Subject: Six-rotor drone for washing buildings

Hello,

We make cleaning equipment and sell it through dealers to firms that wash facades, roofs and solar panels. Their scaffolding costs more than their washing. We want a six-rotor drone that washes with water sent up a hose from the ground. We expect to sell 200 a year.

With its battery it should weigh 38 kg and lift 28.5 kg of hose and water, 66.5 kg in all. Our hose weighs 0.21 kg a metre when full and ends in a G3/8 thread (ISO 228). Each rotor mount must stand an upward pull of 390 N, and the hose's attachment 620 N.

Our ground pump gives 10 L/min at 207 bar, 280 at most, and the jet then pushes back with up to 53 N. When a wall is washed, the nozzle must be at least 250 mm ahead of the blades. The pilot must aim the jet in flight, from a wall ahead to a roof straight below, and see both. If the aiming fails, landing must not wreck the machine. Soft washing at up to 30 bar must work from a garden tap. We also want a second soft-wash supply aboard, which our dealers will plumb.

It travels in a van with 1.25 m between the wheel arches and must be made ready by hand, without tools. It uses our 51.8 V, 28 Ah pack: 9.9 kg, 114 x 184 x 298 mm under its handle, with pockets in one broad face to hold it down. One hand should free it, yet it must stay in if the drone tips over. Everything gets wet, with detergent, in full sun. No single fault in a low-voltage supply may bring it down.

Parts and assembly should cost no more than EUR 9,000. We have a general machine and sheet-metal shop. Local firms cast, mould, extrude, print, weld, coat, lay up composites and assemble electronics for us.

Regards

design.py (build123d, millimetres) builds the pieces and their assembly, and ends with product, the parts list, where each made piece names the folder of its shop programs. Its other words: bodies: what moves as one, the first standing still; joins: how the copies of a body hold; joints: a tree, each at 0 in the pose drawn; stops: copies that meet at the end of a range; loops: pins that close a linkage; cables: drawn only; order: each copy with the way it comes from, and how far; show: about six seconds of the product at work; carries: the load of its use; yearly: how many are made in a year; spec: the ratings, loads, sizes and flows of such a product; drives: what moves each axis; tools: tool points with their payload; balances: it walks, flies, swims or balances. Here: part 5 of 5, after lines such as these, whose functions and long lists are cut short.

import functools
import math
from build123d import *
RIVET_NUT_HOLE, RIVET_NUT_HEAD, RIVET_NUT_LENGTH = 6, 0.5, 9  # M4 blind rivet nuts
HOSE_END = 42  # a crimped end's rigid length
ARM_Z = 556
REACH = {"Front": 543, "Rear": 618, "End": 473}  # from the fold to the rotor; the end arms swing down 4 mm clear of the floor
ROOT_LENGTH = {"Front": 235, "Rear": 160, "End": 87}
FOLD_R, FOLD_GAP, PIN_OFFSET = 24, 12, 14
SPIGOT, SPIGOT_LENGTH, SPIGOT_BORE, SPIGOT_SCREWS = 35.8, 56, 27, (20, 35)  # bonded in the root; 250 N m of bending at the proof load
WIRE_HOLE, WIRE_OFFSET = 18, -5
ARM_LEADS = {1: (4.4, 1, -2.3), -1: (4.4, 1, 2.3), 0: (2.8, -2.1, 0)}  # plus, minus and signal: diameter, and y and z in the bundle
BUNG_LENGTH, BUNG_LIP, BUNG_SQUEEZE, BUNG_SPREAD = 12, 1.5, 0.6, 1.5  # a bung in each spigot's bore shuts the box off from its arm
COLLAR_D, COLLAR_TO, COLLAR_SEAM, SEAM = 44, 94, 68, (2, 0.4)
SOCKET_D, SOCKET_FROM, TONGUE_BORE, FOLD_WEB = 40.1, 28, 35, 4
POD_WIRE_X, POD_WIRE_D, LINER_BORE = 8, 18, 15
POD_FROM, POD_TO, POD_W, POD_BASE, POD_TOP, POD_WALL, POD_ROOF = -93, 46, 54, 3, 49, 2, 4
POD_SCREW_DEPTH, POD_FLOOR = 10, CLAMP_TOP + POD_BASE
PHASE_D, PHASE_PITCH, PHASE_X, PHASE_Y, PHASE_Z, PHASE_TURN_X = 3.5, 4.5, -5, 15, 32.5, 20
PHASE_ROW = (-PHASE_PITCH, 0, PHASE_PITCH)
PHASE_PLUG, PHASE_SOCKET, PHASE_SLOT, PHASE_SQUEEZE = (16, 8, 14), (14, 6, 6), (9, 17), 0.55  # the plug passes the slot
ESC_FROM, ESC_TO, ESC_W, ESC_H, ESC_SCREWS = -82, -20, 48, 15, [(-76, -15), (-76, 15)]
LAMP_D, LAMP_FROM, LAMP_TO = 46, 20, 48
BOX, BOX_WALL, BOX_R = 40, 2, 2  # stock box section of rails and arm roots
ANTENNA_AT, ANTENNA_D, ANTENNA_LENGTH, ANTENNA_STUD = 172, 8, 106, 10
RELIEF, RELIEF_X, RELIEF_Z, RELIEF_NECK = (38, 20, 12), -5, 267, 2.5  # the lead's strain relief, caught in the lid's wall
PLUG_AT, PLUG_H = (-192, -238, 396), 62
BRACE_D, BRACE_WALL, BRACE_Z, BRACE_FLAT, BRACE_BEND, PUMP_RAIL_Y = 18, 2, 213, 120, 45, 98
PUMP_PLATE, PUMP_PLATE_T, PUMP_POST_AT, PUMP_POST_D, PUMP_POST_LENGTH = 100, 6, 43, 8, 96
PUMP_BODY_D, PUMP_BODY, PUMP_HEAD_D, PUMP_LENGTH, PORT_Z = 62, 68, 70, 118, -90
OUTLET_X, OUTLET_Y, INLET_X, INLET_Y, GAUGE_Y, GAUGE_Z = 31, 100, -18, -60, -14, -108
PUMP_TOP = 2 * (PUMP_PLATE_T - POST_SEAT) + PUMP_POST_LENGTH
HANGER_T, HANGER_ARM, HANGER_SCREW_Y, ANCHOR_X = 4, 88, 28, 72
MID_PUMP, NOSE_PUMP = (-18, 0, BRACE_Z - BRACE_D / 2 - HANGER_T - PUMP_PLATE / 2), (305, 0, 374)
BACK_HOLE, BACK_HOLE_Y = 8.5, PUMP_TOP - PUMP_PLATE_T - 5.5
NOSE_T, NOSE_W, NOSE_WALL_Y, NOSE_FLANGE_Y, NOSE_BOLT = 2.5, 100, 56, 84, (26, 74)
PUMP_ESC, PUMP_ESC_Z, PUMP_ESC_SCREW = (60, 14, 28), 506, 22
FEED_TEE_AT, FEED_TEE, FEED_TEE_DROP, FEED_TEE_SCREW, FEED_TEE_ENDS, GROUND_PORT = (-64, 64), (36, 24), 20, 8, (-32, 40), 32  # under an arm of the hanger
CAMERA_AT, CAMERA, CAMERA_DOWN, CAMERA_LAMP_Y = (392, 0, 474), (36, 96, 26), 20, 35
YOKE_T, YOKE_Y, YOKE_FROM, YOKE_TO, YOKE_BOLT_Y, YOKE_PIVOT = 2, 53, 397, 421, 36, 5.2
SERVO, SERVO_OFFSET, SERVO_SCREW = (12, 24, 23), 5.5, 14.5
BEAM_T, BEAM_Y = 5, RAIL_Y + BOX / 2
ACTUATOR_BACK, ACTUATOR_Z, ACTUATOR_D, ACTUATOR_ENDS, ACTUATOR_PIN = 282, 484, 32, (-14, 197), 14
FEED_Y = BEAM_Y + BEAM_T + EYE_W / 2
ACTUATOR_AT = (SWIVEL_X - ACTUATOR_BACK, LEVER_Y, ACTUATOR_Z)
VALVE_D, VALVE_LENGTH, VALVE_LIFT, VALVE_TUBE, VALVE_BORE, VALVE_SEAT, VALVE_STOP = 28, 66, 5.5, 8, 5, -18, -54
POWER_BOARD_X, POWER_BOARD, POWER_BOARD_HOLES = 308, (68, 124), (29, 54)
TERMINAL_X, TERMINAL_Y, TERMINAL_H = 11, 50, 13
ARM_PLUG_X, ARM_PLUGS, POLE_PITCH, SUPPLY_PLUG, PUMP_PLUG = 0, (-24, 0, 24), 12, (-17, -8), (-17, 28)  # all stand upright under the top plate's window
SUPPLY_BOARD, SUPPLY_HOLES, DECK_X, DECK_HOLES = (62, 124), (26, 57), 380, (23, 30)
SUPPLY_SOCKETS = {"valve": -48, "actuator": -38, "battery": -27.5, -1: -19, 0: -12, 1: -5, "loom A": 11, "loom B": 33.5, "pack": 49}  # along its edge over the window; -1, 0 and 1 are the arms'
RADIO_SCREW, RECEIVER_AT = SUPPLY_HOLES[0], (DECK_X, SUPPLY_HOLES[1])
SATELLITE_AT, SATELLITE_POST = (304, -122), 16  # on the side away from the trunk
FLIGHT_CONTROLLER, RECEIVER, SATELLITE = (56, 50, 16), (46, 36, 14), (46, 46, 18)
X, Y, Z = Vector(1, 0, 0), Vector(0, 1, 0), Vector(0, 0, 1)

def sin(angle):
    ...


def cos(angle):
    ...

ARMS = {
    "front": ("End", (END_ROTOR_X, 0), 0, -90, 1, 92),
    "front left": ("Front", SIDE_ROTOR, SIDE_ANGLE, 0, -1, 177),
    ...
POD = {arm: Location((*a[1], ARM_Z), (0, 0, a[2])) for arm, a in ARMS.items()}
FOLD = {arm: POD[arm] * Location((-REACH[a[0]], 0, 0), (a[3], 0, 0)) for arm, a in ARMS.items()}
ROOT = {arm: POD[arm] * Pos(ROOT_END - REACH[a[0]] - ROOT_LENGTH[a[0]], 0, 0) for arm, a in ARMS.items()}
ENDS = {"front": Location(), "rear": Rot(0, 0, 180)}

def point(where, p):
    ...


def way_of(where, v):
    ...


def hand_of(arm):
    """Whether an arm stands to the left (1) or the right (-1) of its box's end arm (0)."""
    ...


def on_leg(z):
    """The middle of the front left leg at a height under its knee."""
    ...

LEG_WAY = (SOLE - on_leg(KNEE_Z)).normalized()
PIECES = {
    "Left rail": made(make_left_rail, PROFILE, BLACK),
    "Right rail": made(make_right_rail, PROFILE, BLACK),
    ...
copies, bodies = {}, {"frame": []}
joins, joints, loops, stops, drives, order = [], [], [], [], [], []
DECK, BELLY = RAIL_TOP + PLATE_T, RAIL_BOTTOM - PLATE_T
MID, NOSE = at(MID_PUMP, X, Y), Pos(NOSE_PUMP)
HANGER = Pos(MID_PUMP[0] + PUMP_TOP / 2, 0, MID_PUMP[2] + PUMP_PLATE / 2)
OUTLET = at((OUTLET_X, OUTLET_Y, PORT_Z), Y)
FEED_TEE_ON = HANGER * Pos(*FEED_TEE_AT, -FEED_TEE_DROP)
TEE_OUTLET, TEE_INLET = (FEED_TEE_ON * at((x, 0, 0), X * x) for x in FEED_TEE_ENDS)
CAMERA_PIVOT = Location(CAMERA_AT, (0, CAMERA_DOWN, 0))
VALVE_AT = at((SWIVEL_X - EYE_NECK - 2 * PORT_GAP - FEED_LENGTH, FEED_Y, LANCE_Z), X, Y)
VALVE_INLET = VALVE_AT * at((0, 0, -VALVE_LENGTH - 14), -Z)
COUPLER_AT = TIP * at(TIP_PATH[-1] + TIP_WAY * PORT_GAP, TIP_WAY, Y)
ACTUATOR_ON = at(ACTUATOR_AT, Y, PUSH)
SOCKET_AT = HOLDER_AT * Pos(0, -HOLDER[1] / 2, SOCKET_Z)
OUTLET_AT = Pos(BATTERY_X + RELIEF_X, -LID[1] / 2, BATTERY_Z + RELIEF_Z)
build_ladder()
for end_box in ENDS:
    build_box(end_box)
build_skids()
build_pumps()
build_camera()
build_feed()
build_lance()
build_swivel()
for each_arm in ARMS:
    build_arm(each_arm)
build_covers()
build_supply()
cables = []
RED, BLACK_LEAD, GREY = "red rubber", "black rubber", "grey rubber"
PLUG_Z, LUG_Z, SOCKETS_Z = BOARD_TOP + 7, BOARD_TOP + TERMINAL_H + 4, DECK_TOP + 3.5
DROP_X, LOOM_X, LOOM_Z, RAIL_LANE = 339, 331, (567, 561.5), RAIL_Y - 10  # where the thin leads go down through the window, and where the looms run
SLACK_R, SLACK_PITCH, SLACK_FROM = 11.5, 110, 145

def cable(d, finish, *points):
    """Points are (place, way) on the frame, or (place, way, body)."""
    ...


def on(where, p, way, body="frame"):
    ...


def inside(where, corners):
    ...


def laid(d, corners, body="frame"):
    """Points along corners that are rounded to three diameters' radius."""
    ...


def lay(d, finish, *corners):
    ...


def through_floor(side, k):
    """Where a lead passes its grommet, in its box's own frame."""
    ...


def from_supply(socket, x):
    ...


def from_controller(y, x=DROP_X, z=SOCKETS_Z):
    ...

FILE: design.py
def wire_arm(arm):
    kind, end = ARMS[arm][0], ENDS[arm.split()[0]]
    pod, root, body, reach = POD[arm], ROOT[arm], f"{arm} arm", REACH[ARMS[arm][0]]
    side = hand_of(arm)
    hand, shift = side or 1, way_of(pod.inverse() * FOLD[arm], Y) * WIRE_OFFSET
    fold = lambda offset: [on(pod, shift + offset + X * (x - reach), X, "frame" if x < 0 else body) for x in (-45, -FOLD_GAP - FOLD_WEB, FOLD_GAP + FOLD_WEB, 45)]
    cable(11, BLACK_LEAD, *fold(Vector()))
    for (pole, (d, y, z)), finish in zip(ARM_LEADS.items(), (RED, BLACK_LEAD, GREY)):
        offset, spigot = Vector(0, hand * y, z), ROOT_LENGTH[kind] - SPIGOT_LENGTH
        if pole:
            start = [(POWER_BOARD_X + pole * POLE_PITCH / 2, ARM_PLUGS[side + 1], z) for z in (PLUG_Z, 586.5 - 5.5 * pole)]
        else:
            start = from_controller(10 * side - 4) if arm.startswith("front") else from_supply(side, DROP_X)
            start += [(DROP_X, 18 * side if side else -6, 564)]
        mouth = inside(root, [offset + (-26 if side else -6, 0, 2.3), offset + (spigot - 19, 0, 2.3)])
        bung = [on(root, offset * BUNG_SPREAD + X * (spigot + x), X) for x in (-BUNG_LIP, BUNG_LENGTH)]
        slack = [on(pod, offset + (SLACK_FROM - reach + SLACK_PITCH * a / 360, SLACK_R * cos(a), SLACK_R * sin(a)), (SLACK_PITCH / math.tau, -SLACK_R * sin(a), SLACK_R * cos(a)), body) for a in range(0, 721, 90)]
        x, y, z = POD_WIRE_X + 1 - offset.Z, offset.Y, POD_FLOOR + 9 - offset.Z
        cable(d, finish, *laid(d, inside(end, start) + mouth), *bung, *fold(offset), on(pod, offset + X * (COLLAR_TO - reach), X, body), *slack,
              *laid(d, inside(pod, [offset + X * (SLACK_FROM + 2.5 * SLACK_PITCH - reach), offset + X * x, (x, y, z), (ESC_TO, y, z)]), body))
    for r in (PHASE_Y + y for y in PHASE_ROW):
        loop = [((ESC_TO + PHASE_PLUG[2], r), X), ((PHASE_TURN_X, r), X), ((PHASE_TURN_X + r, 0), -Y)]
        rise = inside(pod, [(PHASE_TURN_X, -r, PHASE_Z), (PHASE_X, -r, PHASE_Z), (PHASE_X, -r, POD_TOP)])
        cable(PHASE_D, BLACK_LEAD, *[on(pod, (*p, PHASE_Z), way, body) for p, way in loop], *laid(PHASE_D, rise, body))
    for finish, y in ((RED, -5), (BLACK_LEAD, 5)):  # lamp
        cable(1.4, finish, *laid(1.4, inside(pod, [(ESC_TO, y, 38), (POD_WIRE_X + 2, y, 38), (POD_WIRE_X + 2, y, 6), (LAMP_TO - 2, y, 6)]), body))


def wire_battery():
    """The pack's lead, the main lead down out of the socket and up into the rear box, and the trunk."""
    rear, outlet, plug, socket = ENDS["rear"], OUTLET_AT.position - Y * RELIEF[2], Vector(PLUG_AT) + Z * PLUG_H, SOCKET_AT.position
    for d, offset in ((10, Vector(-5, 0, 0)), (10, Vector(5, 0, 0)), (4, Vector(0, -3.5, 3.5))):
        cable(d, BLACK_LEAD, (outlet + (offset.X, 0, 1.5 * offset.Z), -Y), (offset + (-188, -166, 598), (-0.25, -1, -0.45)), (offset + (-196, -216, 544), (0, -0.5, -1)), (plug + (offset.X, 1.5 * offset.Y, 0), (0, -0.1, -1), "plug"))
    for k, (s, finish) in enumerate(((-1, BLACK_LEAD), (1, RED))):
        lug, (x, y), low = POWER_BOARD_X + s * TERMINAL_X, through_floor("Rear right", k), 480 - 5.5 * s
        down = socket + (6 * s, -3, 0)
        lay(10, BLACK_LEAD, down, (down.X, down.Y, low), (down.X, -114, low), *inside(rear, [(x, y, low), (x, y, LUG_Z + 3), (lug, TERMINAL_Y, LUG_Z + 1)]))
        half = lambda side: [(lug, side * TERMINAL_Y, LUG_Z), (lug, side * 76, LUG_Z), (lug, side * 104, ARM_Z + 4 * s), (lug, side * RAIL_LANE, ARM_Z + 4 * s)]
        lay(8, finish, *inside(rear, half(-1)), *half(1)[::-1])
    (x, y), down = through_floor("Rear right", 2), socket + Y * 6
    lay(4, BLACK_LEAD, down, (down.X, down.Y, 494), (down.X, -118, 494),
        *inside(rear, [(x, y, 494), (x, y, 552), (336, 95, 552), (336, SUPPLY_SOCKETS["pack"], 554), *from_supply("pack", 336)[::-1]]))


def wire_pumps():
    esc_y, (front, back) = NOSE_WALL_Y - PUMP_ESC[1] / 2, (NOSE_PUMP[0] + s * PUMP_ESC[0] / 2 for s in (1, -1))
    for side, s in (("Front left", 1), ("Front right", -1)):
        plug, (x, y) = (POWER_BOARD_X + PUMP_PLUG[0], s * PUMP_PLUG[1]), through_floor(side, 0)
        lay(6, BLACK_LEAD, (*plug, PLUG_Z), (*plug, 597), (x, y, 552), (x, y, PUMP_ESC_Z), (374, s * 88, PUMP_ESC_Z), (374, s * esc_y, PUMP_ESC_Z), (front, s * esc_y, PUMP_ESC_Z))
        (x, y), z = through_floor(side, 1), PUMP_ESC_Z + 9
        lay(2.8, GREY, *from_controller(s * 18, DROP_X + 2), (DROP_X + 2, s * 58, 556), (x, y, 548), (x, y, z), (364, s * 90, z), (364, s * esc_y, z), (front, s * esc_y, z))
    base, hole_z = NOSE_PUMP[2] + PUMP_TOP - PUMP_PLATE_T - 3.6, NOSE_PUMP[2] + BACK_HOLE_Y
    cable(6, BLACK_LEAD, ((back, -esc_y, PUMP_ESC_Z - 6), -X), ((236, -48, 484), (-0.7, 0, -0.7)), ((203, -42, 428), (-0.2, 0.1, -1)), ((199, -19, 404), Y), ((206, 2, 430), (0.3, 0, 1)), ((246, 0, hole_z), X), ((255, 0, hole_z), X), ((272, 0, base), X),
          ((NOSE_PUMP[0] - 23, 0, base), X))
    base = MID_PUMP[0] + PUMP_TOP - PUMP_PLATE_T - 3.6
    leg = lambda z: on_leg(z) - Y * 17
    cable(6, BLACK_LEAD, ((back, esc_y, PUMP_ESC_Z - 6), -X), ((252, esc_y, PUMP_ESC_Z - 6), -X), ((228, 76, 490), (0, 1, -0.5)), (leg(420), LEG_WAY), (leg(285), LEG_WAY), ((280, 122, 232), (-0.5, -1, -0.3)), ((235, PUMP_RAIL_Y + 13, BRACE_Z), -X),
          ((178, PUMP_RAIL_Y + 13, BRACE_Z - 10), (-1, 0, -0.45)), ((base + 30, 102, 164), (-0.8, -0.5, -0.4)), ((base, 58, MID_PUMP[2]), -Y), ((base, 23, MID_PUMP[2]), -Y))
    # hoses of 6 mm bore: from the mid pump to the tee, and from the tee to the valve
    cable(11, BLACK_LEAD, on(MID * OUTLET, (0, 0, HOSE_END), Z), ((-81, 33, 343), (0.8, 0, 0.7)), ((-4, 16, 367), (1, -0.2, 0)), ((78, -2, 345), (1, -0.2, -0.7)), ((146, -8, 250), (0.15, 0.1, -1)), ((140, 30, 190), (-0.45, 0.8, -0.45)),
          ((90, 64, 180), -X), on(TEE_INLET, (0, 0, HOSE_END), -Z))
    cable(11, BLACK_LEAD, on(TEE_OUTLET, (0, 0, HOSE_END), Z), ((-175, 80, 168), (-1, 0.4, -0.2)), ((-250, 110, 162), (-1, 0.35, 0.1)), ((-329, 130, 187), (-1, 0.25, 0.65)), ((-397, 150, 255), (-0.6, 0.2, 1)), ((-432, 165, 348), (0, 0.15, 1)),
          ((-409, 180, 426), (0.6, 0.1, 1)), ((-350, 185, 460), (1, 0, 0.15)), on(VALVE_INLET, (0, 0, HOSE_END), -Z))

def wire_supplies():
    """The supply board's feed, the lead of 5 V A, the two looms in the right rail, the valve and the actuator."""
    rear, plug = ENDS["rear"], (POWER_BOARD_X + SUPPLY_PLUG[0], SUPPLY_PLUG[1])
    lay(5, RED, *inside(rear, [(*plug, PLUG_Z), (*plug, 604), *from_supply("battery", 332)[::-1]]))
    lay(4, RED, (*plug, PLUG_Z), (*plug, 604), *from_controller(12, 326, SOCKETS_Z + 6)[::-1])  # 5 V A, from the front distribution board
    for loom, z, s, turn_y, y in zip(("loom A", "loom B"), LOOM_Z, (1, -1), (62, SUPPLY_SOCKETS["loom B"] + 16), (-10, -22)):
        x, run = LOOM_X - 2 * s, ARM_Z + 3 * s
        lane = lambda side: [(x, side * turn_y, z), (x, side * 106, z), (312, side * RAIL_LANE, run)]
        lay(5, BLACK_LEAD, *inside(rear, from_supply(loom, x) + lane(1)), *lane(-1)[::-1], *from_controller(y, x, SOCKETS_Z + 6)[::-1])
    coil, x_back = point(VALVE_AT, (0, 0, -45)) - Z * VALVE_D / 2, ACTUATOR_AT[0] - 50
    outside = {"valve": [(-275, FEED_Y, 420), (coil.X, FEED_Y, 420), coil],
               "actuator": [(-262, 120, 492), (-195, 120, 492), (-165, BEAM_Y - 2.2, 492), (x_back - 30, BEAM_Y - 2.2, 492), (x_back, BEAM_Y - 2.2, 479), (x_back, ACTUATOR_AT[1], 479), point(ACTUATOR_ON, (ACTUATOR_ENDS[0], 0, 0))]}
    for k, (socket, low) in enumerate((("actuator", 492), ("valve", 420))):
        x, y = through_floor("Rear left", k)
        lay(4, BLACK_LEAD, *inside(rear, [*from_supply(socket, 336), (336, SUPPLY_SOCKETS[socket] - 6, 553 + 5 * k), (336, y + 22 - 14 * k, 553 + 2 * k), (x, y, 549), (x, y, low)]), *outside[socket])


def wire_radios():
    """Receiver, satellite receiver, antennas, the camera and its servo."""
    face, z = RECEIVER_AT[0] - RECEIVER[0] / 2, SOCKETS_Z + 3
    lay(4, BLACK_LEAD, (DECK_X, FLIGHT_CONTROLLER[1] / 2, z), (DECK_X, RECEIVER_AT[1] - RECEIVER[1] / 2, z))
    lay(3.5, BLACK_LEAD, (*SATELLITE_AT, DECK + SATELLITE_POST), (*SATELLITE_AT, 563), (312, -58, 573), (316, -40, 603), *from_controller(2, 322, SOCKETS_Z + 7)[::-1])
    for arm, s in (("front left", 1), ("front right", -1)):
        root = inside(ROOT[arm], [(ANTENNA_AT, 0, ANTENNA_STUD - RIVET_NUT_HEAD - BOX / 2), (ANTENNA_AT, 0, -4.4), (-16, 0, -4.4)])
        y = RECEIVER_AT[1] - 10 - 2 * s
        lay(2, BLACK_LEAD, *root, (343, s * 48, 552), (343, s * 48, 606 if s < 0 else z), *([(343, y, z + 3)] if s < 0 else []), (face, y, z + (3 if s < 0 else 0)))
    (x, y), socket_y = through_floor("Front left", 2), RECEIVER_AT[1] + 8
    cable(3.5, BLACK_LEAD, *laid(3.5, [(face, socket_y, z), (335, socket_y, z), (335, socket_y, 559), (330, 108, 552), (x, y, 548), (x, y, 494), (362, 72, 490), (362, 44, 490)]), on(CAMERA_PIVOT, (20 - CAMERA[0], 14, 0), X, "camera"))
    (x, y), top = through_floor("Front left", 3), (CAMERA_AT[0], YOKE_Y + 17)
    lay(2.8, GREY, *from_controller(21, DROP_X - 2, SOCKETS_Z + 6), (DROP_X - 1, 58, 563), (342, 97, 548), (x, y, 546), (x, y, 525), (*top, 522), (*top, CAMERA_AT[2] + SERVO_OFFSET + SERVO[2] / 2))


for each_arm in ARMS:
    wire_arm(each_arm)
wire_battery()
wire_pumps()
wire_supplies()
wire_radios()


@functools.cache
def shape(piece):
    return PIECES[piece][0]()


def placed(piece):
    return [where * shape(piece) for where in copies[piece]]


if __name__ == "__main__":
    assembly = Compound(children=[
        *placed("Left rail"),  # Left rail
        *placed("Right rail"),  # Right rail
        *placed("Crush sleeve"),  # Crush sleeve
        *placed("Box sleeve"),  # Box sleeve
        *placed("Cross member"),  # Cross member
        *placed("Top plate"),  # Top plate
        *placed("Bottom plate"),  # Bottom plate
        *placed("Rear top plate"),  # Rear top plate
        *placed("Rear bottom plate"),  # Rear bottom plate
        *placed("Rail cap"),  # Rail cap
        *placed("Corner wall"),  # Corner wall
        *placed("Deck cover"),  # Deck cover
        *placed("Cover gasket"),  # Cover gasket
        *placed("Box wall"),  # Box wall
        *placed("Box post"),  # Box post
        *placed("Front root"),  # Front root
        *placed("Rear root"),  # Rear root
        *placed("End root"),  # End root
        *placed("Canopy"),  # Canopy
        *placed("Cage side"),  # Cage side
        *placed("Cage floor"),  # Cage floor
        *placed("Battery latch"),  # Battery latch
        *placed("Socket holder"),  # Socket holder
        *placed("Skid"),  # Skid
        *placed("Foot"),  # Foot
        *placed("Leg socket"),  # Leg socket
        *placed("Cross tube"),  # Cross tube
        *placed("Pump rail"),  # Pump rail
        *placed("Fold fork"),  # Fold fork
        *placed("Fold tongue"),  # Fold tongue
        *placed("Fold bush"),  # Fold bush
        *placed("Fold brake"),  # Fold brake
        *placed("Lock sleeve"),  # Lock sleeve
        *placed("Motor clamp"),  # Motor clamp
        *placed("Pod base"),  # Pod base
        *placed("Pod housing"),  # Pod housing
        *placed("Prop hub"),  # Prop hub
        *placed("Hub plate"),  # Hub plate
        *placed("Blade sleeve"),  # Blade sleeve
        *placed("Pump plate"),  # Pump plate
        *placed("Pump motor plate"),  # Pump motor plate
        *placed("Pump post"),  # Pump post
        *placed("Pump hanger"),  # Pump hanger
        *placed("Cage back"),  # Cage back
        *placed("Nose bracket"),  # Nose bracket
        *placed("Camera yoke"),  # Camera yoke
        *placed("Lance beam"),  # Lance beam
        *placed("Pipe saddle"),  # Pipe saddle
        *placed("Feed eye"),  # Feed eye
        *placed("Lance eye"),  # Lance eye
        *placed("Swivel bush"),  # Swivel bush
        *placed("Lance lever"),  # Lance lever
        *placed("Lance stay"),  # Lance stay
        *placed("Actuator post"),  # Actuator post
        *placed("Swivel spindle"),  # Swivel spindle
        *placed("Pipe nipple"),  # Pipe nipple
        *placed("Lance nipple"),  # Lance nipple
        *placed("Lance union"),  # Lance union
        *placed("Feed pipe"),  # Feed pipe
        *placed("Lance tube"),  # Lance tube
        *placed("Lance tip"),  # Lance tip
        *placed("Distribution board"),  # Distribution board
        *placed("Supply board"),  # Supply board
        *placed("Front arm tube"),  # Front arm tube
        *placed("Rear arm tube"),  # Rear arm tube
        *placed("End arm tube"),  # End arm tube
        *placed("Fold pin"),  # Fold pin
        *placed("Sleeve O-ring"),  # Sleeve O-ring
        *placed("Collar rivet"),  # Collar rivet
        *placed("Clamp rivet"),  # Clamp rivet
        *placed("Motor stator"),  # Motor stator
        *placed("Motor winding"),  # Motor winding
        *placed("Motor bearing"),  # Motor bearing
        *placed("Motor bell"),  # Motor bell
        *placed("Speed controller"),  # Speed controller
        *placed("Pod liner"),  # Pod liner
        *placed("Phase seal"),  # Phase seal
        *placed("Phase plug"),  # Phase plug
        *placed("Root bung"),  # Root bung
        *placed("Lamp body"),  # Lamp body
        *placed("Lamp lens"),  # Lamp lens
        *placed("Anticlockwise blade"),  # Anticlockwise blade
        *placed("Clockwise blade"),  # Clockwise blade
        *placed("Blade bush"),  # Blade bush
        *placed("Blade washer"),  # Blade washer
        *placed("Blade O-ring"),  # Blade O-ring
        *placed("Blade bolt"),  # Blade bolt
        *placed("Battery"),  # Battery
        *placed("Battery handle"),  # Battery handle
        *placed("Battery outlet"),  # Battery outlet
        *placed("Latch pivot"),  # Latch pivot
        *placed("Latch spring"),  # Latch spring
        *placed("Latch pin"),  # Latch pin
        *placed("Battery plug"),  # Battery plug
        *placed("Battery socket"),  # Battery socket
        *placed("Tee half"),  # Tee half
        *placed("U-bolt"),  # U-bolt
        *placed("Pump body"),  # Pump body
        *placed("Pump shaft"),  # Pump shaft
        *placed("Pump head"),  # Pump head
        *placed("Nose pump head"),  # Nose pump head
        *placed("Port plug"),  # Port plug
        *placed("Feed tee"),  # Feed tee
        *placed("Pump motor stator"),  # Pump motor stator
        *placed("Pump motor bell"),  # Pump motor bell
        *placed("Coupling"),  # Coupling
        *placed("Pump controller"),  # Pump controller
        *placed("Hose anchor"),  # Hose anchor
        *placed("Hose end"),  # Hose end
        *placed("Hose ferrule"),  # Hose ferrule
        *placed("Valve body"),  # Valve body
        *placed("Valve poppet"),  # Valve poppet
        *placed("Bonded seal"),  # Bonded seal
        *placed("Lance seal"),  # Lance seal
        *placed("Cutting ring"),  # Cutting ring
        *placed("Union nut"),  # Union nut
        *placed("Actuator body"),  # Actuator body
        *placed("Actuator rod"),  # Actuator rod
        *placed("Clevis pin"),  # Clevis pin
        *placed("Post spacer"),  # Post spacer
        *placed("Clutch lining"),  # Clutch lining
        *placed("Disc springs"),  # Disc springs
        *placed("Plug seal"),  # Plug seal
        *placed("Swivel O-ring"),  # Swivel O-ring
        *placed("Back-up ring"),  # Back-up ring
        *placed("Spindle washer"),  # Spindle washer
        *placed("Clocking pin"),  # Clocking pin
        *placed("Coupler"),  # Coupler
        *placed("Nozzle"),  # Nozzle
        *placed("Camera"),  # Camera
        *placed("Camera glass"),  # Camera glass
        *placed("Camera servo"),  # Camera servo
        *placed("Servo output"),  # Servo output
        *placed("Camera pivot"),  # Camera pivot
        *placed("Flight controller"),  # Flight controller
        *placed("Receiver"),  # Receiver
        *placed("Satellite receiver"),  # Satellite receiver
        *placed("Antenna"),  # Antenna
        *placed("Damper"),  # Damper
        *placed("Standoff"),  # Standoff
        *placed("Satellite post"),  # Satellite post
        *placed("Cover stud"),  # Cover stud
        *placed("Front right grommet"),  # Front right grommet
        *placed("Front left grommet"),  # Front left grommet
        *placed("Rear right grommet"),  # Rear right grommet
        *placed("Rear left grommet"),  # Rear left grommet
        *placed("Deck grommet"),  # Deck grommet
        *placed("Flanged screw M5x55"),  # Flanged screw M5x55
        *placed("Flanged nut M5"),  # Flanged nut M5
        *placed("Window grommet"),  # Window grommet
        *placed("Lead grommet"),  # Lead grommet
        *placed("Canopy grommet"),  # Canopy grommet
        *placed("Short canopy grommet"),  # Short canopy grommet
        *placed("Rivet nut M4"),  # Rivet nut M4
        *placed("Rivet nut M6"),  # Rivet nut M6
        *placed("Clinch nut M3"),  # Clinch nut M3
        *placed("Clinch nut M4"),  # Clinch nut M4
        *placed("Set screw M4x8"),  # Set screw M4x8
        *placed("Tapping screw"),  # Tapping screw
        *placed("Lock nut M4"),  # Lock nut M4
        *placed("Lock nut M5"),  # Lock nut M5
        *placed("Lock nut M6"),  # Lock nut M6
        *placed("Lock nut M12"),  # Lock nut M12
        *placed("Cap screw M6x10"),  # Cap screw M6x10
        *placed("Button screw M5x50"),  # Button screw M5x50
        *placed("Button screw M4x6"),  # Button screw M4x6
        *placed("Button screw M4x20"),  # Button screw M4x20
        *placed("Button screw M4x10"),  # Button screw M4x10
        *placed("Button screw M3x6"),  # Button screw M3x6
        *placed("Button screw M4x8"),  # Button screw M4x8
        *placed("Button screw M5x40"),  # Button screw M5x40
        *placed("Button screw M5x45"),  # Button screw M5x45
        *placed("Button screw M4x40"),  # Button screw M4x40
        *placed("Button screw M4x35"),  # Button screw M4x35
        *placed("Button screw M4x12"),  # Button screw M4x12
        *placed("Cap screw M4x14"),  # Cap screw M4x14
        *placed("Button screw M5x16"),  # Button screw M5x16
        *placed("Button screw M3x12"),  # Button screw M3x12
        *placed("Button screw M3x10"),  # Button screw M3x10
        *placed("Button screw M4x16"),  # Button screw M4x16
        *placed("Button screw M3x8"),  # Button screw M3x8
        *placed("Cap screw M2x4"),  # Cap screw M2x4
        *placed("Button screw M4x25"),  # Button screw M4x25
        *placed("Cap screw M6x40"),  # Cap screw M6x40
        *placed("Cap screw M6x80"),  # Cap screw M6x80
        *placed("Button screw M8x8"),  # Button screw M8x8
        *placed("Cap screw M4x16"),  # Cap screw M4x16
        *placed("Button screw M3x16"),  # Button screw M3x16
    ])

product = {
    "name": "Six-rotor pressure-washing drone",
    "yearly": 200,
    "pieces": {name: PIECES[name][1] for name in copies},
    "bodies": bodies,
    "joins": joins,
    "joints": joints,
    "loops": loops,
    "stops": stops,
    "drives": drives,
    "cables": cables,
    "order": order,
    "balances": True,
    "tools": [{"on": "Hose anchor-1", "at": list(point(HANGER, (ANCHOR_X, 0, -26))), "payload_kg": 28.5}],
    "carries": [{"on": ["Hose anchor-1"], "newtons": 620}],
    "show": [
        {"move": {"lance": 8, "camera": -20}, "seconds": 1},
        {"move": {f"{arm} rotor": 720 * a[4] for arm, a in ARMS.items()}, "seconds": 1.5},
        {"move": {**{f"{arm} rotor": 2880 * a[4] for arm, a in ARMS.items()}, "mid pump": 1440, "nose pump": 1440, "valve": VALVE_LIFT, "lance": -8, "camera": 60}, "seconds": 3, "steady": True},
    ],
    "spec": {
        "grams": 38000,
        "volts": 51.8,
        "mates": [["Feed tee-1", "G3/8"]],  # the ground hose
        "loads": [{"on": f"Pod housing-{k + 1}", "newtons": 390, "way": [0, 0, 1], "at": list(point(POD[arm], (0, 0, POD_TOP)))} for k, arm in enumerate(ARMS)]
        + [{"on": "Nozzle-1", "newtons": 53, "way": list(way_of(COUPLER_AT, -Z)), "at": list(point(COUPLER_AT, (0, 0, 43)))}],
        "flows": [
            {"of": "water", "bar": 30, "in": list(point(MID, (INLET_X, INLET_Y + 2, PORT_Z))), "out": list(point(MID * OUTLET, (0, 0, 40))), "bore": 4},
            {"of": "water", "bar": 280, "in": list(point(FEED_TEE_ON, (0, GROUND_PORT - 2, 0))), "out": list(point(TEE_OUTLET, (0, 0, 40))), "bore": 4},
            {"of": "water", "bar": 280, "in": list(point(VALVE_INLET, (0, 0, 40))), "out": list(point(COUPLER_AT, (0, 0, 34))), "open": {"valve": VALVE_LIFT}, "shut": {"valve": 0}, "bore": 1.1},
        ],
    },
}
